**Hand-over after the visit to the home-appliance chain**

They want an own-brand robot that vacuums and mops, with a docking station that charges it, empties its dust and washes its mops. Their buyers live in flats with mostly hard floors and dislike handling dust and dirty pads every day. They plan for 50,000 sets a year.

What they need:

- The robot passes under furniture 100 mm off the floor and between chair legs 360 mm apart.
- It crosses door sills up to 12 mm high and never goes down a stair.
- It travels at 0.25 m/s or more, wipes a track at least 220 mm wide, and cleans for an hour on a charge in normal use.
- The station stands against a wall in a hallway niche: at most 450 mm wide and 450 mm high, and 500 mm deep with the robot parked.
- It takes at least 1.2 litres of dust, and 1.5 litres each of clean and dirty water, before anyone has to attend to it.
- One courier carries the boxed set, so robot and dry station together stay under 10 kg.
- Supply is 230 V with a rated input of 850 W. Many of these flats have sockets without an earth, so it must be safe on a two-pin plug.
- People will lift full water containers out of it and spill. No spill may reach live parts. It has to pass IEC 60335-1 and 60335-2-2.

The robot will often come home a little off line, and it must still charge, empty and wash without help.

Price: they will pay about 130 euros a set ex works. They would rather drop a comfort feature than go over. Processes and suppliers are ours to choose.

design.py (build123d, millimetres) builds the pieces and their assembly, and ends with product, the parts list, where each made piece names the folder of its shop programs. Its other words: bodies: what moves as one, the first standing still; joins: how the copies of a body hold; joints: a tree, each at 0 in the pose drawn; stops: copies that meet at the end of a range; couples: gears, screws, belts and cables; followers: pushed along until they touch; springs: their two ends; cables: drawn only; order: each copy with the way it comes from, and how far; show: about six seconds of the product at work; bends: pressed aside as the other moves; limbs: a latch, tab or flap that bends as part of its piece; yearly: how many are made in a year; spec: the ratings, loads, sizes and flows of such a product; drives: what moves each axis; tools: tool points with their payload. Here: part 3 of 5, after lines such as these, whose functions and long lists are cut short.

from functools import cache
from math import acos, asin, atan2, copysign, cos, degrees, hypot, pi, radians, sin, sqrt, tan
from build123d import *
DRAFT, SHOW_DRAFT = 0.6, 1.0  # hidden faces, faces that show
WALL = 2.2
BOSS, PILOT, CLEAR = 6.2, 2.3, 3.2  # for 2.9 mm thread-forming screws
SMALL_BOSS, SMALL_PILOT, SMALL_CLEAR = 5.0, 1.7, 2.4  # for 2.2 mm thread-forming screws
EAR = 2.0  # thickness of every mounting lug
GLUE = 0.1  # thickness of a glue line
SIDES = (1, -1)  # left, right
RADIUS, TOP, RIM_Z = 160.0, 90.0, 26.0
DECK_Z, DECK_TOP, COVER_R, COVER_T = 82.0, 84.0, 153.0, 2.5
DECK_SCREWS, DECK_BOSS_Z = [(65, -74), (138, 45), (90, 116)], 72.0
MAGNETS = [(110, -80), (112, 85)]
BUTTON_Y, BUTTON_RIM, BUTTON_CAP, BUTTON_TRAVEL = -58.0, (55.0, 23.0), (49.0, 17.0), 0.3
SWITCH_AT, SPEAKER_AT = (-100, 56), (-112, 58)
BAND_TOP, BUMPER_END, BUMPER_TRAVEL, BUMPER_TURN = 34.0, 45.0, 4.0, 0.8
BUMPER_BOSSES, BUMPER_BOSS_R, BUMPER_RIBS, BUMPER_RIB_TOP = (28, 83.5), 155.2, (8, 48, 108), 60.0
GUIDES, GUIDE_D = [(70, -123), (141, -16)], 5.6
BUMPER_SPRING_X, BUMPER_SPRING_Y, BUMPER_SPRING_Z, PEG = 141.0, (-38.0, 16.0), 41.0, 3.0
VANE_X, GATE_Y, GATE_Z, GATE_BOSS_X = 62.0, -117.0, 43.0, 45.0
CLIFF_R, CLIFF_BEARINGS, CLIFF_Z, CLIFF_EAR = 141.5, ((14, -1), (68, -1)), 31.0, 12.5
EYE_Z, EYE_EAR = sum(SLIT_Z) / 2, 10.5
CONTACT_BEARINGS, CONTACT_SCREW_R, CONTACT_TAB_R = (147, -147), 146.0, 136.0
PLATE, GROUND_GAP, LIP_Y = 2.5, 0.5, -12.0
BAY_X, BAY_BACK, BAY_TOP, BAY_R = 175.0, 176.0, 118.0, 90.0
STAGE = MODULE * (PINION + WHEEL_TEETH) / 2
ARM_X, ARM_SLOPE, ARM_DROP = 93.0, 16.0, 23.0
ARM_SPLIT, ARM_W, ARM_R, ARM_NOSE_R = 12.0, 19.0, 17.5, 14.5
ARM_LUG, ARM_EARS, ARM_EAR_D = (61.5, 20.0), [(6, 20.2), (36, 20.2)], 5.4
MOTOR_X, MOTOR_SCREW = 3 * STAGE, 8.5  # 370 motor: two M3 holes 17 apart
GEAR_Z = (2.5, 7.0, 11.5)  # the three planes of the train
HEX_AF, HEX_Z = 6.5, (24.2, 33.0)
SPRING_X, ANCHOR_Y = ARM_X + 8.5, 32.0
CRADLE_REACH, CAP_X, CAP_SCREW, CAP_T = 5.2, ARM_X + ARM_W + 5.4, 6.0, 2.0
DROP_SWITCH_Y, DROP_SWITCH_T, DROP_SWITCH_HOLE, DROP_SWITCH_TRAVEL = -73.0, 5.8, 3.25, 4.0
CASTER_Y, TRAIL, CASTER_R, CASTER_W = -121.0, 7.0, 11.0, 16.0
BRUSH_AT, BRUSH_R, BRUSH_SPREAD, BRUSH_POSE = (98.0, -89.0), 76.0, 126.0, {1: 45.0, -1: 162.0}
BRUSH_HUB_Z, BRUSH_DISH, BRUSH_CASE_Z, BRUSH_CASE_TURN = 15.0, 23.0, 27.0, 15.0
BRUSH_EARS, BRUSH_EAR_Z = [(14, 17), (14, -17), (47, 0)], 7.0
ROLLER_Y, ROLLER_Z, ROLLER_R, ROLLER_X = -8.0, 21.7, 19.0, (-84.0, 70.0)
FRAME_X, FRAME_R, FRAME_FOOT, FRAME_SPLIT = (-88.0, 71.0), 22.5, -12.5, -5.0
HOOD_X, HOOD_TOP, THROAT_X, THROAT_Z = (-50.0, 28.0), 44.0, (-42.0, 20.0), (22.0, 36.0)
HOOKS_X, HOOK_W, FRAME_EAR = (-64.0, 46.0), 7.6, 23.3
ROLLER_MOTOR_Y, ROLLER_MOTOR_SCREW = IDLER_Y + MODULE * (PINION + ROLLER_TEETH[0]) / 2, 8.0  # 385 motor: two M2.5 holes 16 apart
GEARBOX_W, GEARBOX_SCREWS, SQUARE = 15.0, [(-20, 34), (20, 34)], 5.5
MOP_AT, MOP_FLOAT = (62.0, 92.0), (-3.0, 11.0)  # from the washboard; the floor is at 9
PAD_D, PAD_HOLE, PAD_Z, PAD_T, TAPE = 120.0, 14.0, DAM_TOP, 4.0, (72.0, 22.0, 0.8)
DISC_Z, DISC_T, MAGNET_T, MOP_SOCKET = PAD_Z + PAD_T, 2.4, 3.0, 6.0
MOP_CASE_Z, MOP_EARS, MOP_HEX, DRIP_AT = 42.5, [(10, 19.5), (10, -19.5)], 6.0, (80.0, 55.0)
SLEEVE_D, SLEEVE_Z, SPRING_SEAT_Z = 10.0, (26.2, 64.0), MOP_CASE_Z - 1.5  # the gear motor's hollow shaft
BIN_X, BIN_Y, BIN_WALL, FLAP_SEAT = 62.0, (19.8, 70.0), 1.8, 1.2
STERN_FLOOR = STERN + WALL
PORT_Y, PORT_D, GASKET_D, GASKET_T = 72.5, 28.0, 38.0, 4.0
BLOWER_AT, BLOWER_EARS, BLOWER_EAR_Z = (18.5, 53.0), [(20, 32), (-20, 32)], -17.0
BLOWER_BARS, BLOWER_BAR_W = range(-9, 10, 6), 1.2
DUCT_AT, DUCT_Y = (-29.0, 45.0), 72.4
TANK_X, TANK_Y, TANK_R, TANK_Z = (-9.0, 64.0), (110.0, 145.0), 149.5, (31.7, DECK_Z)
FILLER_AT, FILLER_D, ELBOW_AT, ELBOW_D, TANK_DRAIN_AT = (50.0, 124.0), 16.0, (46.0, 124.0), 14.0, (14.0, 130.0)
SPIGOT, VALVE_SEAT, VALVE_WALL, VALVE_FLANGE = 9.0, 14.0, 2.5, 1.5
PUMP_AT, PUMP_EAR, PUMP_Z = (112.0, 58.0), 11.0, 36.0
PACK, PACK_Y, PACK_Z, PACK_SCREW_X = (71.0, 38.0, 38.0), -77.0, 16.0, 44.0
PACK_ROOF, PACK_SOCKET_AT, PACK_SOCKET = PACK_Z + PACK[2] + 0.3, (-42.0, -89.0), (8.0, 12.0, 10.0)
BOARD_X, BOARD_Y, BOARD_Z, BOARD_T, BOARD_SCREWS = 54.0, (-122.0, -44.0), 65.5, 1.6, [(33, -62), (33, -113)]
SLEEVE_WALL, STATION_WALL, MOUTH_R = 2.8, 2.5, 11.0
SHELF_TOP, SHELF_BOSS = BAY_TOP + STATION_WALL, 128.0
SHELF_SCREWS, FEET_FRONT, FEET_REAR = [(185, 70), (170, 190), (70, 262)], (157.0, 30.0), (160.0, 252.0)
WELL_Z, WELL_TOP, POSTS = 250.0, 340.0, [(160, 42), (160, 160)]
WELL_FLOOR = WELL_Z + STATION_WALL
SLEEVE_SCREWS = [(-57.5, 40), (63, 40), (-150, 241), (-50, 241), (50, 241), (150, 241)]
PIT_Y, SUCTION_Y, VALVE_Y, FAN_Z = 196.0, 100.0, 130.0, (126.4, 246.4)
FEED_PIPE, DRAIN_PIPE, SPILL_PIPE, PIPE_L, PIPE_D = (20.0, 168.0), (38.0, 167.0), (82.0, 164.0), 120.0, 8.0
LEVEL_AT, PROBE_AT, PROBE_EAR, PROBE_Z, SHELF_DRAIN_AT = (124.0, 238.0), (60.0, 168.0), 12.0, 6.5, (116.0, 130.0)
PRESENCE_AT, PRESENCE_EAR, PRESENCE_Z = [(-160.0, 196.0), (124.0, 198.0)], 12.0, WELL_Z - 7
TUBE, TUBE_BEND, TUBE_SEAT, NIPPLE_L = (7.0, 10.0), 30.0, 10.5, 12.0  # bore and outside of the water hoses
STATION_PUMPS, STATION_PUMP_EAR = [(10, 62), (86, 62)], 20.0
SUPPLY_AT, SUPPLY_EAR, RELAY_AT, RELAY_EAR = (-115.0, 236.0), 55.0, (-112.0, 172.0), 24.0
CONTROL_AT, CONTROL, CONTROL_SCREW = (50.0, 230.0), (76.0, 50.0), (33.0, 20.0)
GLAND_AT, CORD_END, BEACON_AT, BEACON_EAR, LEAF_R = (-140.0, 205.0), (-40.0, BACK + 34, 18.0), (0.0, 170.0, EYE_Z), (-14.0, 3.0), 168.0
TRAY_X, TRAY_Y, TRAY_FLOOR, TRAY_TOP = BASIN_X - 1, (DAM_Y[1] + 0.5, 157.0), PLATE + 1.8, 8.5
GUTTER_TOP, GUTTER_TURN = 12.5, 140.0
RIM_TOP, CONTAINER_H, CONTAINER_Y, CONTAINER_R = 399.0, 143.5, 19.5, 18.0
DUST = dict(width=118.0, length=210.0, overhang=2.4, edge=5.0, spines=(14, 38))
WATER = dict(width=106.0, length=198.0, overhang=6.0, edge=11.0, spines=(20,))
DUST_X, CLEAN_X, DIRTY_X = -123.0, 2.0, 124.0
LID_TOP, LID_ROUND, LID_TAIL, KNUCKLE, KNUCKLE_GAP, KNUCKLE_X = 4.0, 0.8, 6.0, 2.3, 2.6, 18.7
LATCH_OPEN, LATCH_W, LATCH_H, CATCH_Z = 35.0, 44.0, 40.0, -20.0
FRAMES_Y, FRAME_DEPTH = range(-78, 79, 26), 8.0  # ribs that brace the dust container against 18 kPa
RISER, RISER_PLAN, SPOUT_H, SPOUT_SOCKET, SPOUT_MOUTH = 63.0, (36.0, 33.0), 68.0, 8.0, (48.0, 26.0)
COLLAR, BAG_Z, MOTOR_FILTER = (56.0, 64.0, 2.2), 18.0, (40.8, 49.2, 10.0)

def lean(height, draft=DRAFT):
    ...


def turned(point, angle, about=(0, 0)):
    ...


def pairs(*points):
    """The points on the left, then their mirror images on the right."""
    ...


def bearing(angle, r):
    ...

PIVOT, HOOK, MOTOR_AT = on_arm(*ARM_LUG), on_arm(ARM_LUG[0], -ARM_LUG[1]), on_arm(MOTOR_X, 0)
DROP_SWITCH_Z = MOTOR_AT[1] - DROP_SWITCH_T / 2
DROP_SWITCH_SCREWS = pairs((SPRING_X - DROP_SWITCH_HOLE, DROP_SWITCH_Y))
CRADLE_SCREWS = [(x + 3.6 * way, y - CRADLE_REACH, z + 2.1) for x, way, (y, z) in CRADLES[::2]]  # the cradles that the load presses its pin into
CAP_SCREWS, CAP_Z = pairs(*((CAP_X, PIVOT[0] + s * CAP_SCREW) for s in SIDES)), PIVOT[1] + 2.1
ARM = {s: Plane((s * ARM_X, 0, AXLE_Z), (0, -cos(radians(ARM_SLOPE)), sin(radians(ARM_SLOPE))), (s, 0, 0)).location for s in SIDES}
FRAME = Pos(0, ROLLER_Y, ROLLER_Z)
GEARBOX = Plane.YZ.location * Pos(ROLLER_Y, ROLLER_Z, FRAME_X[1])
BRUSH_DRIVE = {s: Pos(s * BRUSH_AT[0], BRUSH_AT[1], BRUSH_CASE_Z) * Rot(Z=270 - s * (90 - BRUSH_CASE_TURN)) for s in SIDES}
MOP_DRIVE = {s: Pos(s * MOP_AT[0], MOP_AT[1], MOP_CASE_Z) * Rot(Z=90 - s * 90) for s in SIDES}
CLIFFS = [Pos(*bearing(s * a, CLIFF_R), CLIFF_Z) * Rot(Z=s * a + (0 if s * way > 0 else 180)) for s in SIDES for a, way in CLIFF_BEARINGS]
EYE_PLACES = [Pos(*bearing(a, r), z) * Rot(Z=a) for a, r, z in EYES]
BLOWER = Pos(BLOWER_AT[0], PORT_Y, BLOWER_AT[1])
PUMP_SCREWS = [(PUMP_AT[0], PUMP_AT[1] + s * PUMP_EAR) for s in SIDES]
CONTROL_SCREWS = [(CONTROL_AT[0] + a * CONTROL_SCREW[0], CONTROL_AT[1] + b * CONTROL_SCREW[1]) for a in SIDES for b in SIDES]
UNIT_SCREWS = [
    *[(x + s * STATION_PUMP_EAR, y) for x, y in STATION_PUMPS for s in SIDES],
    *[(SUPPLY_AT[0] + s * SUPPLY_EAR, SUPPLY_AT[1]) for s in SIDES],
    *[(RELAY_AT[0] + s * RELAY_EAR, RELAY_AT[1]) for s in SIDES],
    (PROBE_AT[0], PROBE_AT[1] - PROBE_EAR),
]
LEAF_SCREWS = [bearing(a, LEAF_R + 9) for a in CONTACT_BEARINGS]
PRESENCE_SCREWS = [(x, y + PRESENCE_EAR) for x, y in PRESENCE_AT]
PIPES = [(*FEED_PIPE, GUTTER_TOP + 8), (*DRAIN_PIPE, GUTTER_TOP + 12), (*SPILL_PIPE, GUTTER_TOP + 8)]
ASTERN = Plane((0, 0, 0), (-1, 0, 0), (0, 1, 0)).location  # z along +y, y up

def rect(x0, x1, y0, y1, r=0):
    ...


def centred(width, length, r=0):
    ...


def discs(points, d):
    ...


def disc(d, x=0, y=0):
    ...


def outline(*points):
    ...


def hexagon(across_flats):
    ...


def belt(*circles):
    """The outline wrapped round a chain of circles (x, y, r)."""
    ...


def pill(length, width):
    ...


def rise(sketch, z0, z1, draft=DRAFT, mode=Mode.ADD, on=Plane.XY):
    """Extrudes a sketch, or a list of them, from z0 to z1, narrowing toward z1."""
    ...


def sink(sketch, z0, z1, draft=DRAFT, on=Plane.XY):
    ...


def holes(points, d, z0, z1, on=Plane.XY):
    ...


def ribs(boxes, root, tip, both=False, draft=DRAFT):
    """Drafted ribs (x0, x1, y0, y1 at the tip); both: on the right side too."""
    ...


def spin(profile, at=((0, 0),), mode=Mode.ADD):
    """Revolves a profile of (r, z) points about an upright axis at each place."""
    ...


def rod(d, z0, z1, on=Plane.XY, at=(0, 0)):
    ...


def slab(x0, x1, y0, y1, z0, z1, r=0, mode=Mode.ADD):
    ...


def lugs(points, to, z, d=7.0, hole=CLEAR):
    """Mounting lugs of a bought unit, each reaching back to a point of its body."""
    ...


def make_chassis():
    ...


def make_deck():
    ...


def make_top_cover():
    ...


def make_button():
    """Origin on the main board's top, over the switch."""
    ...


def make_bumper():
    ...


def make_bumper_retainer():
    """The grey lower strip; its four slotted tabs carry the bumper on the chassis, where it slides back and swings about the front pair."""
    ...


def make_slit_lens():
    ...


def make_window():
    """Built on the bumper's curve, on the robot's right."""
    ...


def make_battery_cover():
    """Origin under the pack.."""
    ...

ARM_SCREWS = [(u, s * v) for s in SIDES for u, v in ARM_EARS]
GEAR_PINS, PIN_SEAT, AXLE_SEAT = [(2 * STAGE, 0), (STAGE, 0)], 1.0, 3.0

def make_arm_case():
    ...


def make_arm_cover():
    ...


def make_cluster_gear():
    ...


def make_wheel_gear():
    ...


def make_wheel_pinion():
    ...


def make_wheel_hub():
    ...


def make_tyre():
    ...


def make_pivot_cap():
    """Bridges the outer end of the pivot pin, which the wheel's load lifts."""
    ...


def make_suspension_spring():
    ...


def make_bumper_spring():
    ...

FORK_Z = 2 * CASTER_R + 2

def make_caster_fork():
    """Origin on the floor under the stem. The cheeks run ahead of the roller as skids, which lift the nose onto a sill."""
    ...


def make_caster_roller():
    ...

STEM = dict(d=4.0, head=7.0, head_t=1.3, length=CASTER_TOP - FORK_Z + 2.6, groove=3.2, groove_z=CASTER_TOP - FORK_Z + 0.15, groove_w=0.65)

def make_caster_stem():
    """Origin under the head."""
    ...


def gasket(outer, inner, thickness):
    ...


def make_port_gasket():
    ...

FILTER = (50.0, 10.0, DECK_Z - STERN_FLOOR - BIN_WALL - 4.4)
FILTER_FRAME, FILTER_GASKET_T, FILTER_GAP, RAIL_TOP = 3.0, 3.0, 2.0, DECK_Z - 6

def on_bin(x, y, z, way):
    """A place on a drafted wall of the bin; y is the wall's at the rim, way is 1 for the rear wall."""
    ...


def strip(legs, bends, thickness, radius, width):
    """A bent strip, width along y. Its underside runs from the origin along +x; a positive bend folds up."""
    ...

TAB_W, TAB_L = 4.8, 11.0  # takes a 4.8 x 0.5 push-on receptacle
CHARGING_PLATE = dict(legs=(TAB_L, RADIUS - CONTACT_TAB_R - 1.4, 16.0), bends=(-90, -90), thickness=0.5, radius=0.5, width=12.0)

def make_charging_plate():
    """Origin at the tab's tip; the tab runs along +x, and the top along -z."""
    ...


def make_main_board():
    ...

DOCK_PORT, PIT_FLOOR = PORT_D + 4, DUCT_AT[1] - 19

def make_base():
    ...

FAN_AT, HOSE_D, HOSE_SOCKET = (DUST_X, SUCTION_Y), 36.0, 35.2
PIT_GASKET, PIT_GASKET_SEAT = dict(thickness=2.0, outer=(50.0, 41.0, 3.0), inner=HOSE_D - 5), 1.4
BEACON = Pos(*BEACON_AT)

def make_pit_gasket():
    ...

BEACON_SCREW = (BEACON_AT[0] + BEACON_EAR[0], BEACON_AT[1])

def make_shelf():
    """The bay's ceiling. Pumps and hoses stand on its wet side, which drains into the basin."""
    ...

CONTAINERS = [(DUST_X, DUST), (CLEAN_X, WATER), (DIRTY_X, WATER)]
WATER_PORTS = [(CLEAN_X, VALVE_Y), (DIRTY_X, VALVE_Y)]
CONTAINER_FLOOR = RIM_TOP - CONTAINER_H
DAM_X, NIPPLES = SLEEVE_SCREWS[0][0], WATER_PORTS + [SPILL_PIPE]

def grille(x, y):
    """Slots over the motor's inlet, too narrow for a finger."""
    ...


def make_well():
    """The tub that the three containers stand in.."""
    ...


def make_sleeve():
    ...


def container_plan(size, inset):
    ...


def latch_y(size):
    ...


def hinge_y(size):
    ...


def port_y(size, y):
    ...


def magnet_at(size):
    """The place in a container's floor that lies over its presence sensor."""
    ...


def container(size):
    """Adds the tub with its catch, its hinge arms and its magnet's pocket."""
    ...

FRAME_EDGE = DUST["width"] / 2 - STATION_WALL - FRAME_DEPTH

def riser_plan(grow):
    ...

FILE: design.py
@cache
def make_dust_container():
    inlet, floor = (0, port_y(DUST, PIT_Y)), 1 - CONTAINER_H
    with BuildPart() as box:
        container(DUST)
        with BuildPart(mode=Mode.ADD):  # bracing ribs on walls and floor
            ribs([(FRAME_EDGE, DUST["width"] / 2, y - 0.5, y + 0.5) for y in FRAMES_Y], floor, -3.5, both=True)
            ribs([(-FRAME_EDGE, FRAME_EDGE, y - 1, y + 1) for y in (FRAMES_Y[1], *FRAMES_Y[3:5])], floor, floor + 1.5 + FRAME_DEPTH)
            rise(container_plan(DUST, 1), 0, floor, SHOW_DRAFT, Mode.INTERSECT)
        # riser for the spout, ribs that keep the bag off the motor's filter, and the grille
        rise(Pos(*inlet) * riser_plan(lean(RISER - 1)), floor, RISER - CONTAINER_H)
        sink(Pos(*inlet) * riser_plan(-1.4), RISER - CONTAINER_H, STATION_WALL - CONTAINER_H)
        holes([inlet], PORT_D, -CONTAINER_H, STATION_WALL - CONTAINER_H)
        ribs([(21, 22.4, -85, 45)], floor, BAG_Z - CONTAINER_H, both=True)
        sink(grille(0, port_y(DUST, SUCTION_Y)), -CONTAINER_H, STATION_WALL - CONTAINER_H, 0)
    return box.part


SPOUT_FRONT, SPOUT_LEDGE = -RISER_PLAN[1] / 2 - 2.4, 2.0


@cache
def make_dust_spout():
    """Origin in the middle of its foot. It turns the dirt forward into the top of the bag, whose collar slides down between its rails.."""
    side, (high, mouth) = COLLAR[0] / 2, SPOUT_MOUTH
    groove = SPOUT_FRONT - COLLAR[2] - 0.3
    with BuildPart() as spout:
        rise(riser_plan(2.4), 0, SPOUT_H)
        rise(rect(-side - 3.2, side + 3.2, SPOUT_FRONT, SPOUT_FRONT + 2.7), 0, SPOUT_H)
        rails = [rect(s * (side - 4.5), s * (side + 3.2), groove - 2.7, SPOUT_FRONT + 2) for s in SIDES]
        rise(rails, 0, high + 6)
        depth = lean(high + 6 - SPOUT_LEDGE)
        sink(rect(-side - 0.3 - depth, side + 0.3 + depth, groove - depth, SPOUT_FRONT + lean(high + 6)), high + 6, SPOUT_LEDGE)
        sink(riser_plan(GLUE + lean(SPOUT_SOCKET)), 0, SPOUT_SOCKET)
        sink(riser_plan(-0.5), SPOUT_SOCKET, SPOUT_H - 2)
        holes([(0, high)], mouth, -SPOUT_FRONT + 1, -SPOUT_FRONT - 6, Plane.XZ)
    return spout.part


@cache
def make_water_container():
    with BuildPart() as box:
        container(WATER)
        holes([(0, port_y(WATER, VALVE_Y))], VALVE_SEAT, -CONTAINER_H, STATION_WALL - CONTAINER_H)
    return box.part


def lid_room(size, wall):
    """The lid's outside (wall 0), or the room under it."""
    x, half, over = size["width"] / 2 + size["overhang"] - wall, size["length"] / 2 - wall, size["overhang"]
    with BuildPart() as room:
        rise(rect(-x, x, -half - over, half + LID_TAIL, CONTAINER_R + over - 2 - wall), LID_TOP - size["edge"], LID_TOP - wall, SHOW_DRAFT)
    return room.part


def lid(size):
    half, over, edge = size["length"] / 2, size["overhang"], size["edge"]
    front, hinge = latch_y(size), hinge_y(size)
    with BuildPart() as cover:
        add(lid_room(size, 0))
        fillet(cover.edges().group_by(Axis.Z)[-1], LID_ROUND)
        add(lid_room(size, 2), mode=Mode.SUBTRACT)
        sink([rect(-LATCH_W / 2 - 0.6, LATCH_W / 2 + 0.6, y - 6, y + 6) for y in (front, hinge)], LID_TOP - edge - 1, 0.3)
        # knuckles; the slope of the front one stops the open latch
        heel = turned((-KNUCKLE - 0.2, LID_TOP), -LATCH_OPEN)
        toe = turned((-KNUCKLE, 0), -LATCH_OPEN)
        nose = outline((front + toe[0], toe[1]), (front + heel[0], heel[1]), (front + heel[0] + 0.4, LID_TOP), (front + 4, LID_TOP), (front + 4, 0.3), (front, 0.3))
        rise([nose & rect(front - 5, front + 5, 0, LID_TOP), disc(2 * KNUCKLE, front, 0)], -KNUCKLE_X, KNUCKLE_X, 0, on=Plane.YZ)
        rise([outline((hinge, KNUCKLE), (hinge - 3, LID_TOP - 0.4), (hinge - 4, LID_TOP - 0.4), (hinge - 4, 0.3), (hinge, 0.3)), disc(2 * KNUCKLE, hinge, 0)], -KNUCKLE_X, KNUCKLE_X, 0, on=Plane.YZ)
        slab(-6.5, 6.5, front - 4, front + 4, -4, 0.3, mode=Mode.SUBTRACT)
        for s in SIDES:
            holes([(front, 0), (hinge, 0)], 1.97, s * KNUCKLE_X, s * (LATCH_W / 2 - 14), Plane.YZ)
        # the rib that locates the gasket
        rise(container_plan(size, 6.2), LID_TOP - 1, -2)
        sink(container_plan(size, 7.6), -2, LID_TOP - 2)
        # spines that stiffen the open lid where it lies on the sleeve
        rise([rect(s * x - 0.8, s * x + 0.8, 7 - half, half - 7) for s in SIDES for x in size["spines"]], LID_TOP - 1, -FRAME_DEPTH)
        if size is WATER:
            holes([(0, half - 14)], 1.6, LID_TOP - 2, LID_TOP)  # vent
        else:
            # struts between the container's ribs
            for reach, depth in ((size["width"] / 2 - 7, -1.5), (FRAME_EDGE - 0.8, -FRAME_DEPTH)):
                rise([rect(-reach, reach, y - 0.8, y + 0.8) for y in FRAMES_Y], LID_TOP - 1, depth)
            # thumb notch
            slab(-size["width"] / 2 - over - 1, -size["width"] / 2 - over + 1, -half + 36, -half + 44, LID_TOP - edge, LID_TOP, mode=Mode.SUBTRACT)
    return cover.part


@cache
def make_dust_lid():
    return lid(DUST)


@cache
def make_water_lid():
    return lid(WATER)


LID_GASKET_W, LID_GASKET_T = 6.0, 3.0


def make_dust_lid_gasket():
    return gasket(container_plan(DUST, 0), container_plan(DUST, LID_GASKET_W), LID_GASKET_T)


def make_water_lid_gasket():
    return gasket(container_plan(WATER, 0), container_plan(WATER, LID_GASKET_W), LID_GASKET_T)


@cache
def make_latch():
    """Origin on its pins; z points toward the container, y down."""
    back = -KNUCKLE - 0.2
    with BuildPart() as latch:
        with BuildSketch() as face:
            add(rect(-LATCH_W / 2, LATCH_W / 2, -LID_TOP, LATCH_H - LID_TOP))
            fillet(face.vertices().group_by(Axis.Y)[-1], 11)
        rise(face.sketch, back - 2, back, 0)
        for s in SIDES:
            cheek = [outline((-LID_TOP, back), (16, back), (KNUCKLE, 0), (-KNUCKLE, 0)), disc(2 * KNUCKLE)]
            rise(cheek, s * (KNUCKLE_X + 0.3), s * LATCH_W / 2, 0, on=Plane.YZ)
        holes([(0, 0)], 2.2, -LATCH_W, LATCH_W, Plane.YZ)
        # hook with a ramp that draws the lid down; the gasket then presses it to the catch
        rise(outline((0.12 - CATCH_Z, back), (0.12 - CATCH_Z, 0.3), (2.2 - CATCH_Z, 4.6), (2.8 - CATCH_Z, 4.6), (3 - CATCH_Z, back)), -9, 9, 0, on=Plane.YZ)
    return latch.part


def tray_plan(inset):
    with BuildSketch() as plan:
        add(rect(-TRAY_X + inset, TRAY_X - inset, TRAY_Y[0] + inset, TRAY_Y[1] - inset))
        fillet(plan.vertices().group_by(Axis.Y)[-1], 30 - inset)
        fillet(plan.vertices().group_by(Axis.Y)[0], 8 - inset)
    return plan.sketch


def gutter_plan(inset):
    """From under the feed pipe to a fork, and on toward the middle of each pad."""
    fork = (0, MOP_AT[1] - MOP_AT[0] * tan(radians(GUTTER_TURN)), 4.5 - inset)
    end = turned((MOP_AT[0] + 16, MOP_AT[1]), GUTTER_TURN, MOP_AT)
    return [belt((*FEED_PIPE, 6.5 - inset), (*fork[:2], fork[2] + 1)), *(belt((*tip, 4.5 - inset), fork) for tip in pairs(end))]


@cache
def make_wash_tray():
    """The washboard. It lies in the basin with nothing reaching into it, and lifts out over the dam to be rinsed.."""
    with BuildPart() as tray:
        rise(tray_plan(0), PLATE, TRAY_TOP, SHOW_DRAFT)
        sink(tray_plan(1.8), TRAY_TOP, TRAY_FLOOR, SHOW_DRAFT)
        # the gutter, which is lowest under the pads and brims over into them
        rise(gutter_plan(0), PLATE, GUTTER_TOP)
        holes(pairs(MOP_AT), PAD_D + 4, PAD_Z, GUTTER_TOP)
        sink(gutter_plan(1.7), GUTTER_TOP, TRAY_FLOOR)
        # scrubbing ribs under each pad, which turns at 60 rpm here, and slots in the rear rim that strain the water on its way to the drain
        spokes = [Pos(s * MOP_AT[0], MOP_AT[1]) * Rot(Z=90 + s * (GUTTER_TURN - 90 + a)) for s in SIDES for a in range(60, 360, 60)]
        rise([spoke * rect(14, 55, -0.9, 0.9, 0.8) for spoke in spokes], PLATE + 1, PAD_Z)
        sink([rect(x - 0.9, x + 0.9, TRAY_Y[1] - 3, TRAY_Y[1] + 1) for x, _ in pairs(*((x, 0) for x in range(32, 93, 4)))], TRAY_TOP, TRAY_FLOOR, SHOW_DRAFT)
    return tray.part


@cache
def make_wash_pipe():
    with BuildPart() as pipe:
        rod(PIPE_D, 0, PIPE_L)
        holes([(0, 0)], PIPE_D - 2, 0, PIPE_L)
    return pipe.part


SEAL_Y, SEAL_CUP, SEAL_CUP_Z, SEAL_PRESS = BAY_BACK + 0.2, (54.0, 37.0), 4.5, 0.8


@cache
def make_dock_seal():
    """z runs from the bay's back wall, which it is buttoned into, toward the robot. Its cup, on a thin diaphragm, lies on the stern round the duct.."""
    r, neck, behind = PORT_D / 2, DOCK_PORT / 2 + 0.15, SEAL_Y - BAY_BACK - 3.5 - lean(BAY_TOP - PIT_FLOOR)
    with BuildPart() as seal:
        rise(pill(*SEAL_CUP), SEAL_CUP_Z, 30, 0)
        sink(pill(*(size - 3.6 for size in SEAL_CUP)), SEAL_CUP_Z + 1, 30, 0)
        sink(disc(2 * (RADIUS - 0.2 - SEAL_PRESS), -DUCT_AT[0], SEAL_Y), -GASKET_D, GASKET_D, 0, Plane.XZ)
        spin([(r, behind - 2), (neck - 0.6, behind - 2), (neck + 1.3, behind - 0.3), (neck + 1.3, behind), (neck, behind), (neck, 0), (r + 4.4, 0), (r + 4.4, 1.6),
              (r + 1.2, 1.6), (r + 1.2, SEAL_CUP_Z + 1), (r, SEAL_CUP_Z + 1)])
        holes([(0, 0)], PORT_D, 0, SEAL_CUP_Z + 1)
    return seal.part


@cache
def make_motor_cup():
    with BuildPart() as cup:
        spin([(10, 0), (25.4, 0), (25.4, 16), (19.6, 16), (19.6, FAN_Z[0] - SHELF_TOP), (10, FAN_Z[0] - SHELF_TOP)])
    return cup.part


MOTOR_SEAL = (70.0, 40.0, 5.0)

def make_motor_seal():
    """Origin on the motor's inlet face.."""
    return gasket(disc(MOTOR_SEAL[0]), disc(MOTOR_SEAL[1]), MOTOR_SEAL[2])


STRIP_HOLE = 4.0  # from the strip's first end
CONTACT_SPRING = dict(legs=(11.4, 50.0, 6.0), bends=(-81, -45), thickness=0.5, radius=1.2, width=10.0)


@cache
def make_contact_spring():
    with BuildPart() as leaf:
        add(strip(**CONTACT_SPRING))
        holes([(STRIP_HOLE, 0)], CLEAR, 0, 1)
    return leaf.part


@cache
def make_station_board():
    with BuildPart() as board:
        rise(centred(*CONTROL, 2), 0, BOARD_T, 0)
        holes([(a * CONTROL_SCREW[0], b * CONTROL_SCREW[1]) for a in SIDES for b in SIDES], CLEAR, 0, BOARD_T)
    return board.part




def turned_part(profile):
    with BuildPart() as part:
        spin(profile)
    return part.part


def screw(d, length, head, height, point=0.0, flange=0.0):
    r, tip = d / 2, [(0.1 * d, -length), (d / 2, 0.8 * d - length)] if point else [(0.38 * d, -length), (d / 2, 0.12 * d - length)]
    rim = [(flange / 2, 0), (flange / 2, 0.8), (head / 2, 0.8)] if flange else [(head / 2, 0)]
    with BuildPart() as part:
        spin([(0, -length), *tip, (r, 0), *rim, (head / 2, 0.55 * height), (0.32 * head, height), (0, height)])
        sink([centred(0.5 * head, 0.12 * head), centred(0.12 * head, 0.5 * head)], height, 0.5 * height, 0)
    return part.part


def dowel(d, length):
    return turned_part([(0, 0), (0.4 * d, 0), (d / 2, d / 10), (d / 2, length - d / 10), (0.4 * d, length), (0, length)])


def ring(bore, outside, z0, z1):
    return turned_part([(bore / 2, z0), (outside / 2, z0), (outside / 2, z1), (bore / 2, z1)])


def can_motor(d, length, pilot, shaft, screws, thread, tail=0.0):
    """The case of a brushed motor: face on z = 0, with a Hall board and cap on its tail if it has an encoder."""
    with BuildPart() as motor:
        rod(d, -length, 0)
        chamfer(motor.edges().filter_by(GeomType.CIRCLE), 0.6)
        rod(pilot, 0, 1.6)
        if tail:
            rod(d - 3, -length - tail, -length)
        else:
            rise([rect(s * 9, s * 9.5, -1.5, 1.5) for s in SIDES], -length - 3, -length, 0)
        holes([(0, 0)], shaft + 0.1, -8, 1.6)
        holes(screws, thread, -3.5, 0)
    return motor.part


def make_brush_gear_motor():
    with BuildPart() as drive:
        rise(belt((0, 0, 11), (28, 0, 14)), 0, 12, 0)
        rod(24.4, 12, 31, at=(28, 0))
        lugs(BRUSH_EARS, lambda x, y: (min(x, 36), y / 2), BRUSH_EAR_Z)
        holes([(0, 0)], 7.1, 0, 6)
    return drive.part


def make_brush_shaft():
    end = BRUSH_HUB_Z + 2 - BRUSH_CASE_Z
    with BuildPart() as shaft:
        rod(7, end + 5.2, 5.9)
        rise(hexagon(6), end, end + 5.2, 0)
        holes([(0, 0)], 3, end, end + 6)
    return shaft.part


def make_mop_gear_motor():
    with BuildPart() as drive:
        slab(-14, 26, -16, 16, 0, 21, 3)
        rod(20, 26, 51, Plane.YZ, (0, 10.5))
        lugs(MOP_EARS, lambda x, y: (x, y / 2), 0)
        holes([(0, 0)], SLEEVE_D + 0.1, 0, 21)
    return drive.part


def make_mop_shaft():
    """The gear motor's hollow output shaft, with a collar for the spring."""
    low, high = (z - MOP_CASE_Z for z in SLEEVE_Z)
    with BuildPart() as shaft:
        rod(SLEEVE_D, low, high)
        rod(SLEEVE_D + 4, SPRING_SEAT_Z - MOP_CASE_Z, -0.3)
        sink(hexagon(MOP_HEX + 0.15), low, high, 0)
    return shaft.part


def make_blower():
    """Inlet face on y = 0; the outlet points to +x. Bars across the inlet keep fingers off the impeller while the bin is out."""
    with BuildPart() as blower:
        rod(56, 0, -28, Plane.XZ)
        rod(28, -28, -34, Plane.XZ)
        slab(0, 32, 4, 24, 11, 28)
        lugs(BLOWER_EARS, lambda x, y: (x * 0.8, 24), BLOWER_EAR_Z)
        holes([(0, 0)], 52, -2, -20, Plane.XZ)
        holes([(0, 0)], PORT_D - 2, 0, -2, Plane.XZ)
        rise([Pos(x, 0) * centred(BLOWER_BAR_W, PORT_D) for x in BLOWER_BARS], 0, -2, 0, on=Plane.XZ)
        holes([(0, 0)], 3.1, -20, -30, Plane.XZ)
        slab(0, 32, 5.5, 20, 12.5, 26, mode=Mode.SUBTRACT)
    return blower.part


def make_impeller():
    with BuildPart() as impeller:
        rod(46, -18, -19.4, Plane.XZ)
        rod(3, -12, -29.9, Plane.XZ)
        rise([Rot(Z=a) * Pos(16, 0) * Rot(Z=40) * centred(14, 0.9) for a in range(0, 360, 40)], -4, -18, 0, on=Plane.XZ)
    return impeller.part


def make_battery():
    with BuildPart() as pack:
        rise(rect(-PACK[1] / 2, PACK[1] / 2, 0, PACK[2], 9.3), -PACK[0] / 2, PACK[0] / 2, 0, on=Plane.YZ)
    return pack.part


def make_battery_socket():
    """Snaps into the roof of the battery well; its wires leave along -x and end in a plug."""
    width, length, depth = PACK_SOCKET
    with BuildPart() as socket:
        rise(centred(width, length), -depth, WALL, 0)
        rise(centred(width + 2, length + 2), WALL, WALL + 6.5, 0)
        rise([outline((s * (length / 2 - 1), -0.1), (s * (length / 2 + 0.5), -0.1), (s * (length / 2 - 1), -6)) for s in SIDES], -2, 2, 0, on=Plane.YZ)
    return socket.part


def make_cliff_sensor():
    with BuildPart() as sensor:
        slab(-9, 9, -4.2, 4.2, 0, 7, 1)
        slab(-7.3, 7.3, -2.8, 2.8, -4, 0, 1)
        lugs([(CLIFF_EAR, 0)], lambda x, y: (6, 0), 0, 6, SMALL_CLEAR)
    return sensor.part


def make_ir_sensor():
    """Looks along -y."""
    with BuildPart() as sensor:
        slab(-7, 7, -3, 4, -4, 4, 1)
        rise(discs(pairs((3.5, 0)), 5), 3, 4.5, 0, on=Plane.XZ)
        lugs([(EYE_EAR, 0)], lambda x, y: (4, 0), 0, 5.6, SMALL_CLEAR)
    return sensor.part


def make_docking_sensor():
    """Looks along -y; a fin parts its two receivers."""
    with BuildPart() as sensor:
        add(make_ir_sensor())
        slab(-0.4, 0.4, -5, -3, -4, 4)
    return sensor.part


def make_beacon():
    """Looks along -y; a fin parts its two beams, and the receiver lies under it."""
    with BuildPart() as beacon:
        slab(-10, 10, -4, 5, -5, 5, 1)
        rise(discs(pairs((4, 1.5)) + [(0, -3)], 3.6), 4, 5.5, 0, on=Plane.XZ)
        slab(-0.4, 0.4, -8.5, -4, -1, 5)
        lugs([(BEACON_EAR[0], 0)], lambda x, y: (-8, 0), BEACON_EAR[1], 6, SMALL_CLEAR)
    return beacon.part


def make_light_gate():
    """Origin on its screw boss."""
    reach = VANE_X - GATE_BOSS_X
    with BuildPart() as gate:
        slab(reach - 5, reach + 5, -3, 3, -6, 4)
        slab(reach - 1.6, reach + 1.6, -3, 3, -6, 0, mode=Mode.SUBTRACT)
        lugs([(0, 0)], lambda x, y: (reach - 5, 0), 0, 5.6, SMALL_CLEAR)
    return gate.part


def make_drop_switch():
    """A long-travel detector switch lying on its side; two holes 6.5 apart."""
    with BuildPart() as switch:
        slab(-6.4, 6.4, -2.2, 4.6, 0, DROP_SWITCH_T)
        holes(pairs((DROP_SWITCH_HOLE, 0)), 2.3, 0, DROP_SWITCH_T)
        holes([(0, DROP_SWITCH_T / 2)], 2.5, 1.6, -4.6, Plane.XZ)
    return switch.part


def make_drop_plunger():
    reach = MOTOR_AT[0] - ARM_NOSE_R + lean(SPRING_X - ARM_X - 1.2) - DROP_SWITCH_Y
    with BuildPart() as plunger:
        rod(2.4, 0.6, -reach, Plane.XZ, (0, DROP_SWITCH_T / 2))
    return plunger.part


def make_tact_switch():
    with BuildPart() as switch:
        slab(-6, 6, -6, 6, 0, 3.5, 0.5)
        holes([(0, 0)], 6.1, 1, 3.5)
    return switch.part


def make_tact_plunger():
    with BuildPart() as plunger:
        rod(6, 1 + BUTTON_TRAVEL, 4.3)
        slab(-1.9, 1.9, -1.9, 1.9, 4.3, 7.3)
    return plunger.part


def make_rocker_switch():
    with BuildPart() as switch:
        slab(-10.5, 10.5, -7.5, 7.5, 0, 2)
        slab(-9.5, 9.5, -6.35, 6.35, -11, 0)
        rise([rect(s * 3.1, s * 3.9, -2.4, 2.4) for s in SIDES], -17.1, -11, 0)
        rise(outline((-8.3, 2), (8.3, 2), (8.3, 5.09), (-8.3, 3.08)), -5, 5, 0, on=Plane.XZ)
    return switch.part


DRIP_PORTS, DRIP_PORT_X, DRIP_PORT_Z = (-4.5, 0, 4.5), -14.0, 10.0  # two outlets and the inlet


def make_drip_pump():
    with BuildPart() as pump:
        slab(-8, 8, -7, 7, 0, 14, 2)
        rod(12, 8, 26, Plane.YZ, (0, 7))
        rise(discs([(y, DRIP_PORT_Z) for y in DRIP_PORTS], 2.6), -8, DRIP_PORT_X, 0, on=Plane.YZ)
        lugs([(0, s * PUMP_EAR) for s in SIDES], lambda x, y: (0, y / 2), 0)
    return pump.part


def make_filter():
    width, depth, height = FILTER
    with BuildPart() as cartridge:
        rise(outline((0, 0), (0, height), (-depth - lean(height, DRAFT + SHOW_DRAFT), height), (-depth, 0)), -width / 2, width / 2, 0, on=Plane.YZ)
        folds = [(-width / 2 + FILTER_FRAME + k * (width - 2 * FILTER_FRAME) / 14, -1.5 - 6 * (k % 2)) for k in range(15)]
        for shift, side in ((0.5, 1), (-0.7, -depth - 2)):
            sink(outline(*[(x, y + shift) for x, y in folds], (folds[-1][0], side), (folds[0][0], side)), FILTER_FRAME, height - FILTER_FRAME, 0)
    return cartridge.part


def e_clip(groove, outside, thickness):
    with BuildPart() as clip:
        add(ring(groove, outside, 0, thickness))
        sink(outline((0, -0.41 * groove), (outside, -0.49 * groove), (outside, 0.49 * groove), (0, 0.41 * groove)), 0, thickness, 0)
    return clip.part


ELBOW_H, ELBOW_NIPPLE = TANK_Z[0] - VALVE_FLANGE - STERN_FLOOR, (14.0, 3.4)


def make_tank_elbow():
    """A spigot for the tank's valve, with a nipple along +x."""
    r, top = SPIGOT / 2, ELBOW_H + 9.5
    with BuildPart() as elbow:
        spin([(0, 0), (ELBOW_D / 2, 0), (ELBOW_D / 2, ELBOW_H), (r, ELBOW_H), (r, top - 2), (r - 0.8, top), (2.5, top), (2.5, 2), (0, 2)])
        rod(2.6, 4, ELBOW_NIPPLE[0], Plane.YZ, (0, ELBOW_NIPPLE[1]))
        holes([(0, ELBOW_NIPPLE[1])], 1.5, 0, ELBOW_NIPPLE[0], Plane.YZ)
    return elbow.part


FAN_H = FAN_Z[1] - FAN_Z[0]


def make_suction_motor():
    """Air comes in at the top, cools the armature and leaves by four windows."""
    with BuildPart() as motor:
        spin([(0, 0), (20, 0), (20, 13), (36, 20), (36, 72), (55, 76), (55, FAN_H - 8), (47, FAN_H), (17, FAN_H), (17, FAN_H - 2), (46, FAN_H - 2), (53, FAN_H - 9),
              (53, 79), (33, 76), (33, 22), (4.05, 22), (4.05, 4), (0, 4)])
        sink([Rot(Z=a) * rect(30, 40, -8, 8) for a in range(0, 360, 90)], 24, 42, 0)
    return motor.part


def make_suction_rotor():
    with BuildPart() as rotor:
        spin([(0, 4.1), (4, 4.1), (4, 28), (19, 28), (19, 68), (4, 68), (4, 96), (45, 96), (45, 97), (6, 97), (6, 104), (0, 104)])
        rise([Rot(Z=a) * Pos(29, 0) * Rot(Z=40) * centred(32, 1) for a in range(0, 360, 40)], 97, 108, 0)
    return rotor.part


PUMP_PORT_X, PUMP_PORT_Z = 8.0, 32 + NIPPLE_L


def make_water_pump():
    with BuildPart() as pump:
        slab(-15, 15, -16, 16, 0, 32, 5)
        rod(27.7, 16, 44, Plane.XZ, (0, 16))
        spin([(0, 32), (PIPE_D / 2, 32), (PIPE_D / 2, PUMP_PORT_Z - 3), (PIPE_D / 2 + 0.2, PUMP_PORT_Z - 2.6), (PIPE_D / 2 - 0.5, PUMP_PORT_Z), (0, PUMP_PORT_Z)], pairs((PUMP_PORT_X, 0)))
        lugs(pairs((STATION_PUMP_EAR, 0)), lambda x, y: (x / 2, 0), 0, 8)
    return pump.part


def make_tank_valve():
    """A grommet whose slit diaphragm the spigot holds open; it shuts when the tank is lifted."""
    bore, r = SPIGOT / 2 - 0.4, VALVE_SEAT / 2
    return turned_part([(bore + 1.2, -VALVE_FLANGE), (r + 3, -VALVE_FLANGE), (r + 3, 0), (r + 0.3, 0), (r + 0.3, VALVE_WALL), (r + 0.8, VALVE_WALL), (r - 1, 5), (bore, 5), (bore, 0.5)])


LEVEL_BACK, LEVEL_H = -7.0, 22.0


def make_level_sensor():
    """Origin on its screw; it faces the dirty tank's rear wall."""
    with BuildPart() as sensor:
        slab(-14, 14, CONTAINER_Y + WATER["length"] + 0.2 - LEVEL_AT[1], LEVEL_BACK, 0, LEVEL_H, 2)
        lugs([(0, 0)], lambda x, y: (0, LEVEL_BACK - 2), 0, 9)
    return sensor.part


def make_tray_probe():
    """Origin over the shelf's hole. Its two electrodes end 2.5 under the dam."""
    tip = PROBE_Z - SHELF_BOSS
    with BuildPart() as probe:
        rod(13, 0, 8)
        rod(9, tip + 20, 0)
        rise(discs(pairs((2.5, 0)), 1.6), tip, tip + 20, 0)
        lugs([(0, -PROBE_EAR)], lambda x, y: (0, 0), 0)
    return probe.part


def make_presence_sensor():
    with BuildPart() as sensor:
        slab(-6, 6, -7, 7, 0, WELL_Z - PRESENCE_Z - 0.2, 1)
        lugs([(0, PRESENCE_EAR)], lambda x, y: (0, 4), 0, 6, SMALL_CLEAR)
    return sensor.part


CLIP_W = 6.0


def make_hose_clip():
    """Its ears point along -y."""
    with BuildPart() as clip:
        rod(TUBE[1] + 1.3, -CLIP_W / 2, CLIP_W / 2)
        rise([rect(s * 2.2, s * 2.9, -10.5, -3) for s in SIDES], -1.5, 1.5, 0)
        holes([(0, 0)], TUBE[1] - 0.2, -CLIP_W / 2, CLIP_W / 2)
    return clip.part


def hose_corners(start, end):
    """The way of a water hose between the tips of two nipples: over each of them, and level in between."""
    ends = [(x, y, z + copysign(TUBE_SEAT, z - HOSE_Z)) for x, y, z in (start, end)]
    return ends if start[:2] == end[:2] else [ends[0], (*start[:2], HOSE_Z), (*end[:2], HOSE_Z), ends[1]]


def water_hose(start, end):
    corners = hose_corners(start, end)
    with BuildPart() as hose:
        with BuildLine() as path:
            if len(corners) > 2:
                FilletPolyline(*corners, radius=TUBE_BEND)
            else:
                Line(*corners)
        with BuildSketch(Plane(corners[0])):
            Circle(TUBE[1] / 2)
            Circle(TUBE[0] / 2, mode=Mode.SUBTRACT)
        sweep(path=path.line)
    return hose.part


def make_motor_filter():
    with BuildPart() as pad:
        rise(centred(*MOTOR_FILTER[:2], 2), 0, MOTOR_FILTER[2], 0)
    return pad.part


EXHAUST_FILTER = (71.9, 96.0, 20.0, 65.0)  # bore, outside, and its ends on the motor


def boxed_unit(width, length, height, ear):
    with BuildPart() as unit:
        slab(-width / 2, width / 2, -length / 2, length / 2, 0, height, 3)
        lugs([(0, s * ear) for s in SIDES], lambda x, y: (0, y / 2), 0, 9)
    return unit.part


def make_dust_hose():
    """From the shelf's socket up and across to the well's."""
    across, cuff, high = DUCT_AT[0] - DUST_X, 15, WELL_Z - SHELF_TOP
    r = ((high - 2 * cuff) ** 2 + across**2) / (4 * across)
    with BuildPart() as hose:
        with BuildLine(Plane.XZ) as path:
            Line((0, 0), (0, cuff))
            RadiusArc((0, cuff), (-across / 2, high / 2), -r)
            RadiusArc((-across / 2, high / 2), (-across, high - cuff), r)
            Line((-across, high - cuff), (-across, high))
        with BuildSketch():
            Circle(HOSE_D / 2)
            Circle(HOSE_D / 2 - 2, mode=Mode.SUBTRACT)
        sweep(path=path.line)
    return hose.part


def make_dust_bag():
    """Origin in the middle of the spout's foot."""
    (width, height, thickness), (high, mouth) = COLLAR, SPOUT_MOUTH
    floor, back = BAG_Z - RISER + SPOUT_SOCKET, SPOUT_FRONT - 7
    face = Plane(Pos(0, SPOUT_FRONT) * Rot(X=90 - DRAFT))
    with BuildPart() as bag:
        slab(-46, 46, -166, back, floor, floor + 112, 16)
        rise([rect(-width / 2, width / 2, SPOUT_LEDGE, SPOUT_LEDGE + height, 3), rect(-11, 11, height, height + 14, 4)], 0.02, thickness, 0, on=face)
        rod(mouth + 8, thickness, 8, face, (0, high))
        slab(-45.5, 45.5, -165.5, back - 0.5, floor + 0.5, floor + 111.5, 15.5, Mode.SUBTRACT)
        holes([(0, high)], mouth, 0, 9, face)
    return bag.part


def make_gland():
    with BuildPart() as gland:
        spin([(3.5, -8), (6, -8), (6, 5.5), (8.4, 5.5), (8.35, 16), (7.95, 17.1), (6, 22), (3.5, 22)])
        rise(hexagon(15) - disc(12), 0, 3.5, 0)
    return gland.part


def make_gland_nut():
    with BuildPart() as nut:
        rise(hexagon(18), 0, 6, 0)
        holes([(0, 0)], 12, 0, 6)
    return nut.part


def make_mains_plug():
    """CEE 7/17, for appliances without an earth: 4.8 mm pins, 19 apart."""
    with BuildPart() as plug:
        spin([(0, 0), (5, 0), (7, 18), (18, 30), (18, 48), (0, 48)])
        rise(discs(pairs((9.5, 0)), 4.8), 48, 67, 0)
    return plug.part


# Places

FLIP = Rot(X=180)
AHEAD = Plane.XZ.location  # z along -y, y up
ACROSS = Plane.YZ.location  # z along +x, y up
ROLLER = ACROSS * Pos(ROLLER_Y, ROLLER_Z, ROLLER_X[0])
BRUSH = {s: Pos(s * BRUSH_AT[0], BRUSH_AT[1]) * Rot(Z=BRUSH_POSE[s]) for s in SIDES}
MOP = {s: Pos(s * MOP_AT[0], MOP_AT[1]) for s in SIDES}
DROP_SWITCHES = [Pos(s * SPRING_X, DROP_SWITCH_Y, DROP_SWITCH_Z) for s in SIDES]
BUTTON = Pos(0, BUTTON_Y, BOARD_Z + BOARD_T)
RIMS = [(Pos(x, CONTAINER_Y + size["length"] / 2, RIM_TOP), size) for x, size in CONTAINERS]
THROAT = FRAME * Pos(sum(THROAT_X) / 2, FRAME_R + 0.5 - lean(sum(THROAT_Z) / 2 - FRAME_SPLIT, SHOW_DRAFT), sum(THROAT_Z) / 2) * Rot(X=SHOW_DRAFT)
FILTER_AT = on_bin(BLOWER_AT[0], BIN_Y[1] - BIN_WALL - FILTER_GAP, STERN_FLOOR + BIN_WALL, 1)
SPOUT = Pos(DUST_X, PIT_Y, CONTAINER_FLOOR + RISER - SPOUT_SOCKET)
PUMP_PORTS = [(x + s * PUMP_PORT_X, y) for x, y in STATION_PUMPS for s in SIDES[::-1]]
PORT_TOP, SPIGOT_END, PIPE_TOPS = SHELF_BOSS + PUMP_PORT_Z, WELL_Z - NIPPLE_L, [(x, y, z + PIPE_L) for x, y, z in PIPES]
CLIP_BACK, HOSE_Z = CLIP_W / 2 + 3.5, (PORT_TOP + SPIGOT_END) / 2  # from a nipple's tip; the level of the hoses
WELL_TIPS, PUMP_TIPS = [(*p, SPIGOT_END) for p in NIPPLES], [(*p, PORT_TOP) for p in PUMP_PORTS]
# Clean tank to pump to feed pipe; drain pipe to pump to dirty tank; spills to the basin. Each end has a clip.
HOSES = {
    "Clean tank hose": (WELL_TIPS[0], PUMP_TIPS[0]), "Feed hose": (PUMP_TIPS[1], PIPE_TOPS[0]), "Basin hose": (PIPE_TOPS[1], PUMP_TIPS[2]),
    "Dirty tank hose": (PUMP_TIPS[3], WELL_TIPS[1]), "Spill hose": (WELL_TIPS[2], PIPE_TOPS[2]),
}
HOSE_CLIPS = [(x, y, z + copysign(CLIP_BACK, z - HOSE_Z)) for tips in HOSES.values() for x, y, z in tips]


def down(points, z):
    return [Pos(x, y, z) for x, y in points]


def up(points, z):
    return [Pos(x, y, z) * FLIP for x, y in points]


def on(places, points, z):
    return [place * Pos(x, y, z) for place in places for x, y in points]


SCREWS = {
    "Screw": {
        "deck": up(pairs(*DECK_SCREWS), DECK_BOSS_Z - EAR),
        "board": down(pairs(*BOARD_SCREWS), BOARD_Z + BOARD_T),
        "drives": on(BRUSH_DRIVE.values(), BRUSH_EARS, BRUSH_EAR_Z + EAR) + on(MOP_DRIVE.values(), MOP_EARS, EAR),
        "air and water": on([BLOWER], BLOWER_EARS, BLOWER_EAR_Z + EAR) + down(PUMP_SCREWS, PUMP_Z + EAR),
        "plates": down([bearing(a, CONTACT_SCREW_R) for a in CONTACT_BEARINGS], DECK_TOP + CHARGING_PLATE["thickness"]),
        "pivots": down(CAP_SCREWS, CAP_Z + CAP_T),
        **{s: [ARM[s] * Pos(0, 0, HEX_Z[1] + EAR)] for s in SIDES},
        "shelf": down(pairs(*SHELF_SCREWS), SHELF_TOP),
        "units": down(UNIT_SCREWS, SHELF_BOSS + EAR) + down(CONTROL_SCREWS, SHELF_BOSS + BOARD_T) + down(LEAF_SCREWS, SHELF_BOSS + CONTACT_SPRING["thickness"]),
        "well": down(pairs(*POSTS), WELL_FLOOR),
        "level": down([LEVEL_AT], WELL_TOP + EAR),
        "sleeve": down(SLEEVE_SCREWS, WELL_TOP + EAR),
    },
    "Small screw": {
        "cliffs": on(CLIFFS, [(CLIFF_EAR, 0)], EAR),
        "gates": down(pairs((GATE_BOSS_X, GATE_Y)), GATE_Z + EAR),
        "eyes": [place * Pos(EYE_EAR, 0) * FLIP for place in EYE_PLACES],
        "battery": up(pairs((PACK_SCREW_X, PACK_Y)), PACK_Z - EAR),
        "bumper": up([bearing(s * a, BUMPER_BOSS_R) for s in SIDES for a in BUMPER_BOSSES], BAND_TOP - EAR),
        **{s: on([ARM[s]], ARM_SCREWS, ARM_SPLIT + EAR) for s in SIDES},
        "gearbox": on([GEARBOX], GEARBOX_SCREWS, GEARBOX_W + 1.6) + on([GEARBOX], pairs((FRAME_EAR, FRAME_SPLIT)), 2),
        "beacon": up([BEACON_SCREW], BEACON_AT[2] + BEACON_EAR[1]),
        "presence": up(PRESENCE_SCREWS, PRESENCE_Z),
    },
    "Flange screw": {
        "cradles": [Pos(s * x, y, z) for s in SIDES for x, y, z in CRADLE_SCREWS],
        "anchors": down(pairs((SPRING_X, ANCHOR_Y)), HOOK[1] + 3.3),
        "guides": down(pairs(*GUIDES), BAND_TOP + 0.2),
    },
    "Wheel motor screw": {s: on([ARM[s]], [(MOTOR_X, MOTOR_SCREW), (MOTOR_X, -MOTOR_SCREW)], 2) for s in SIDES},
}


def places(kind):
    return [place for group in SCREWS[kind].values() for place in group]


def screws(kind, *groups):
    """The names of the screws in these groups."""
    owners = [name for name, group in SCREWS[kind].items() for _ in group]
    return [f"{kind}-{k}" for k, name in enumerate(owners, 1) if name in groups]


if __name__ == "__main__":
    tapping, small_tapping, flange_screw = screw(2.9, 9.5, 5.5, 2.41, True), screw(2.2, 6.5, 4.2, 1.83, True), screw(2.9, 8, 5.4, 2.4, True, 10)
    wheel_motor = can_motor(24.4, 30.8, 6.4, 2, [(0, s * MOTOR_SCREW) for s in SIDES], 3, 6)
    roller_motor = can_motor(27.7, 38, 10, 2.3, pairs((ROLLER_MOTOR_SCREW, 0)), 2.5)
    magnet = turned_part([(0, 0), (2.85, 0), (3, 0.2), (3, 2.8), (2.85, 3), (0, 3)])
    outer_ring, inner_ring, ir_sensor = ring(10.9, 16, 0, 5), ring(8, 10.6, 0, 5), make_ir_sensor()
    arms, bearings = list(ARM.values()), [ROLLER, GEARBOX * Pos(0, 0, 1)]
    magnets = [*(place for z in (DECK_TOP - MAGNET_T, DECK_TOP) for place in down(pairs(*MAGNETS), z)), *down(pairs(MOP_AT), DISC_Z)]
    magnets += [rim * Pos(*magnet_at(size), -CONTAINER_H) for rim, size in RIMS]
    assembly = Compound(children=[
        Location() * make_base(),  # Base-1
        *[Pos(x, y, 2) * turned_part([(0, 0), (7, 0), (5.9, -2), (0, -2)]) for x, y in pairs(FEET_FRONT, FEET_REAR)],  # Foot
        Location() * make_wash_tray(),  # Wash tray-1
        Pos(DUCT_AT[0], SEAL_Y, DUCT_AT[1]) * AHEAD * make_dock_seal(),  # Dock seal-1
        Location() * make_shelf(),  # Shelf-1
        Pos(DUCT_AT[0], PIT_Y, BAY_TOP + PIT_GASKET_SEAT - PIT_GASKET["thickness"]) * make_pit_gasket(),  # Pit gasket-1
        *[Pos(*p) * make_wash_pipe() for p in PIPES],  # Wash pipe
        Pos(*DRAIN_PIPE) * ring(*TUBE, PLATE + 1.2, PIPES[1][2] + 10),  # Drain hose-1
        *[Rot(Z=a + 90) * Pos(-LEAF_R - 9 - STRIP_HOLE, 0, SHELF_BOSS) * make_contact_spring() for a in CONTACT_BEARINGS],  # Contact spring
        BEACON * make_beacon(),  # Beacon-1
        Pos(*PROBE_AT, SHELF_BOSS) * make_tray_probe(),  # Tray probe-1
        Pos(*FAN_AT, SHELF_TOP) * make_motor_cup(),  # Motor cup-1
        Pos(*FAN_AT, FAN_Z[0]) * make_suction_motor(),  # Suction motor-1
        Pos(*FAN_AT, FAN_Z[0]) * make_suction_rotor(),  # Suction rotor-1
        Pos(*FAN_AT, FAN_Z[1]) * make_motor_seal(),  # Motor seal-1
        Pos(*FAN_AT, FAN_Z[0]) * ring(*EXHAUST_FILTER),  # Exhaust filter-1
        Pos(DUCT_AT[0], PIT_Y, SHELF_TOP) * make_dust_hose(),  # Dust hose-1
        *[Pos(*p, SHELF_BOSS) * make_water_pump() for p in STATION_PUMPS],  # Water pump
        Location() * water_hose(*HOSES["Clean tank hose"]),  # Clean tank hose-1
        Location() * water_hose(*HOSES["Feed hose"]),  # Feed hose-1
        Location() * water_hose(*HOSES["Basin hose"]),  # Basin hose-1
        Location() * water_hose(*HOSES["Dirty tank hose"]),  # Dirty tank hose-1
        Location() * water_hose(*HOSES["Spill hose"]),  # Spill hose-1
        *[Pos(*p) * make_hose_clip() for p in HOSE_CLIPS],  # Hose clip
        Pos(*SUPPLY_AT, SHELF_BOSS) * Rot(Z=90) * boxed_unit(30, 97, 62, SUPPLY_EAR),  # Power supply-1
        Pos(*RELAY_AT, SHELF_BOSS) * Rot(Z=90) * boxed_unit(26, 38, 24, RELAY_EAR),  # Relay-1
        Pos(*CONTROL_AT, SHELF_BOSS) * make_station_board(),  # Station board-1
        Pos(*GLAND_AT, SHELF_TOP) * make_gland(),  # Gland-1
        Pos(*GLAND_AT, BAY_TOP - 6) * make_gland_nut(),  # Gland nut-1
        Pos(*CORD_END) * Rot(Y=90) * make_mains_plug(),  # Mains plug-1
        Location() * make_well(),  # Well-1
        Location() * make_sleeve(),  # Sleeve-1
        Pos(*LEVEL_AT, WELL_TOP) * make_level_sensor(),  # Level sensor-1
        *[place * make_presence_sensor() for place in down(PRESENCE_AT, PRESENCE_Z)],  # Presence sensor
        *[place * make_tank_valve() for place in down(WATER_PORTS, CONTAINER_FLOOR) + down([ELBOW_AT], TANK_Z[0])],  # Tank valve
        RIMS[0][0] * make_dust_container(),  # Dust container-1
        SPOUT * make_dust_spout(),  # Dust spout-1
        SPOUT * make_dust_bag(),  # Dust bag-1
        RIMS[0][0] * Pos(0, (FRAMES_Y[1] + FRAMES_Y[3]) / 2, STATION_WALL - CONTAINER_H) * make_motor_filter(),  # Motor filter-1
        RIMS[0][0] * make_dust_lid(),  # Dust lid-1
        RIMS[0][0] * Pos(0, 0, LID_TOP - 2 - LID_GASKET_T) * make_dust_lid_gasket(),  # Dust lid gasket-1
        *[rim * make_water_container() for rim, _ in RIMS[1:]],  # Water container
        *[rim * make_water_lid() for rim, _ in RIMS[1:]],  # Water lid
        *[rim * Pos(0, 0, LID_TOP - 2 - LID_GASKET_T) * make_water_lid_gasket() for rim, _ in RIMS[1:]],  # Water lid gasket
        *[rim * Pos(0, latch_y(size)) * Rot(X=-90) * make_latch() for rim, size in RIMS],  # Latch

        *[rim * Pos(s * LATCH_W / 2, y) * Rot(Y=-90 * s) * dowel(2, 14) for rim, size in RIMS for y in (latch_y(size), hinge_y(size)) for s in SIDES],  # Lid pin
        *[place * make_port_gasket() for place in (*down([FAN_AT, (DUST_X, PIT_Y)], WELL_FLOOR), BLOWER * AHEAD, Pos(DUCT_AT[0], DUCT_Y, DUCT_AT[1]) * AHEAD)],  # Port gasket
        Location() * make_chassis(),  # Chassis-1
        Location() * make_deck(),  # Deck-1
        Location() * make_top_cover(),  # Top cover-1
        *[place * magnet for place in magnets],  # Magnet
        Pos(*SWITCH_AT, DECK_Z) * make_rocker_switch(),  # Main switch-1
        Pos(0, 0, BOARD_Z) * make_main_board(),  # Main board-1
        BUTTON * make_tact_switch(),  # Start switch-1
        BUTTON * make_tact_plunger(),  # Start plunger-1
        BUTTON * make_button(),  # Button-1
        Pos(0, PACK_Y, PACK_Z) * make_battery(),  # Battery-1
        Pos(*PACK_SOCKET_AT, PACK_ROOF) * make_battery_socket(),  # Battery socket-1
        Pos(0, PACK_Y, PACK_Z) * make_battery_cover(),  # Battery cover-1
        *[Rot(Z=a - 90) * Pos(CONTACT_TAB_R, 0, DECK_TOP - TAB_L - CHARGING_PLATE["radius"]) * Rot(Y=-90) * make_charging_plate() for a in CONTACT_BEARINGS],  # Charging plate
        Pos(*SPEAKER_AT, STERN_FLOOR) * turned_part([(0, 1.5), (12, 0.5), (12, 0), (14, 0), (14, 3), (8, 4), (8, 6.5), (0, 6.5)]),  # Speaker-1
        *[place * make_cliff_sensor() for place in CLIFFS],  # Cliff sensor
        *[place * ir_sensor for place in EYE_PLACES[:-1]],  # Infrared sensor
        EYE_PLACES[-1] * make_docking_sensor(),  # Docking sensor-1
        *[Pos(s * GATE_BOSS_X, GATE_Y, GATE_Z) * Rot(Z=90 - 90 * s) * make_light_gate() for s in SIDES],  # Light gate
        *[place * make_drop_switch() for place in DROP_SWITCHES],  # Drop switch
        *[place * make_drop_plunger() for place in DROP_SWITCHES],  # Drop plunger
        *[place * screw(2.2, 13, 4.2, 1.83, True) for place in down(DROP_SWITCH_SCREWS, DROP_SWITCH_Z + DROP_SWITCH_T)],  # Switch screw
        Location() * make_bumper(),  # Bumper-1
        Location() * make_bumper_retainer(),  # Bumper retainer-1
        Location() * make_slit_lens(),  # Slit lens-1
        Location() * make_window(),  # Window-1
        *[Pos(s * BUMPER_SPRING_X, BUMPER_SPRING_Y[0] + PEG / 2 + 0.05, BUMPER_SPRING_Z) * ASTERN * make_bumper_spring() for s in SIDES],  # Bumper spring
        *[arm * make_arm_case() for arm in arms],  # Arm case
        *[arm * make_arm_cover() for arm in arms],  # Arm cover
        *[arm * Pos(MOTOR_X, 0) * wheel_motor for arm in arms],  # Wheel motor
        *[arm * Pos(MOTOR_X, 0, -7.9) * dowel(2, 14.5) for arm in arms],  # Wheel motor shaft
        *[arm * Pos(MOTOR_X, 0, GEAR_Z[0] - 0.2) * make_wheel_pinion() for arm in arms],  # Wheel pinion
        *[arm * Pos(k * STAGE, 0, GEAR_Z[2 - k]) * make_cluster_gear() for arm in arms for k in (2, 1)],  # Cluster gear
        *[place * dowel(2, 18) for place in on(arms, GEAR_PINS, PIN_SEAT)],  # Gear pin
        *[arm * Pos(0, 0, AXLE_SEAT) * dowel(3, 16) for arm in arms],  # Axle pin
        *[arm * make_wheel_gear() for arm in arms],  # Wheel gear
        *[arm * Pos(0, 0, HEX_Z[0] - 7.5) * ring(8, 12, 0, 7) for arm in arms],  # Axle bush
        *[arm * make_wheel_hub() for arm in arms],  # Wheel hub
        *[ARM[s] * Rot(Z=s * ARM_SLOPE) * make_tyre() for s in SIDES],  # Tyre
        *[ARM[s] * Pos(ARM_LUG[0], s * ARM_LUG[1], -6) * dowel(4, 32) for s in SIDES],  # Pivot pin
        *[place * make_pivot_cap() for place in down(pairs((CAP_X, PIVOT[0])), CAP_Z)],  # Pivot cap
        *[ARM[s] * Pos(ARM_LUG[0], -s * ARM_LUG[1]) * dowel(4, 16) for s in SIDES],  # Spring pin
        *[Pos(s * SPRING_X, HOOK[0] + 2, HOOK[1]) * ASTERN * make_suspension_spring() for s in SIDES],  # Suspension spring
        Pos(0, CASTER_Y) * make_caster_fork(),  # Caster fork-1
        Pos(0, CASTER_Y, FORK_Z) * make_caster_stem(),  # Caster stem-1
        Pos(0, CASTER_Y, FORK_Z + STEM["groove_z"]) * Rot(Z=90) * e_clip(3.2, 7, 0.6),  # Caster clip-1
        ACROSS * Pos(CASTER_Y + TRAIL, CASTER_R) * make_caster_roller(),  # Caster roller-1
        ACROSS * Pos(CASTER_Y + TRAIL, CASTER_R, -11) * dowel(3, 22),  # Caster axle-1
        *[BRUSH_DRIVE[s] * make_brush_gear_motor() for s in SIDES],  # Brush gear motor
        *[BRUSH[s] * Pos(0, 0, BRUSH_CASE_Z) * make_brush_shaft() for s in SIDES],  # Brush shaft
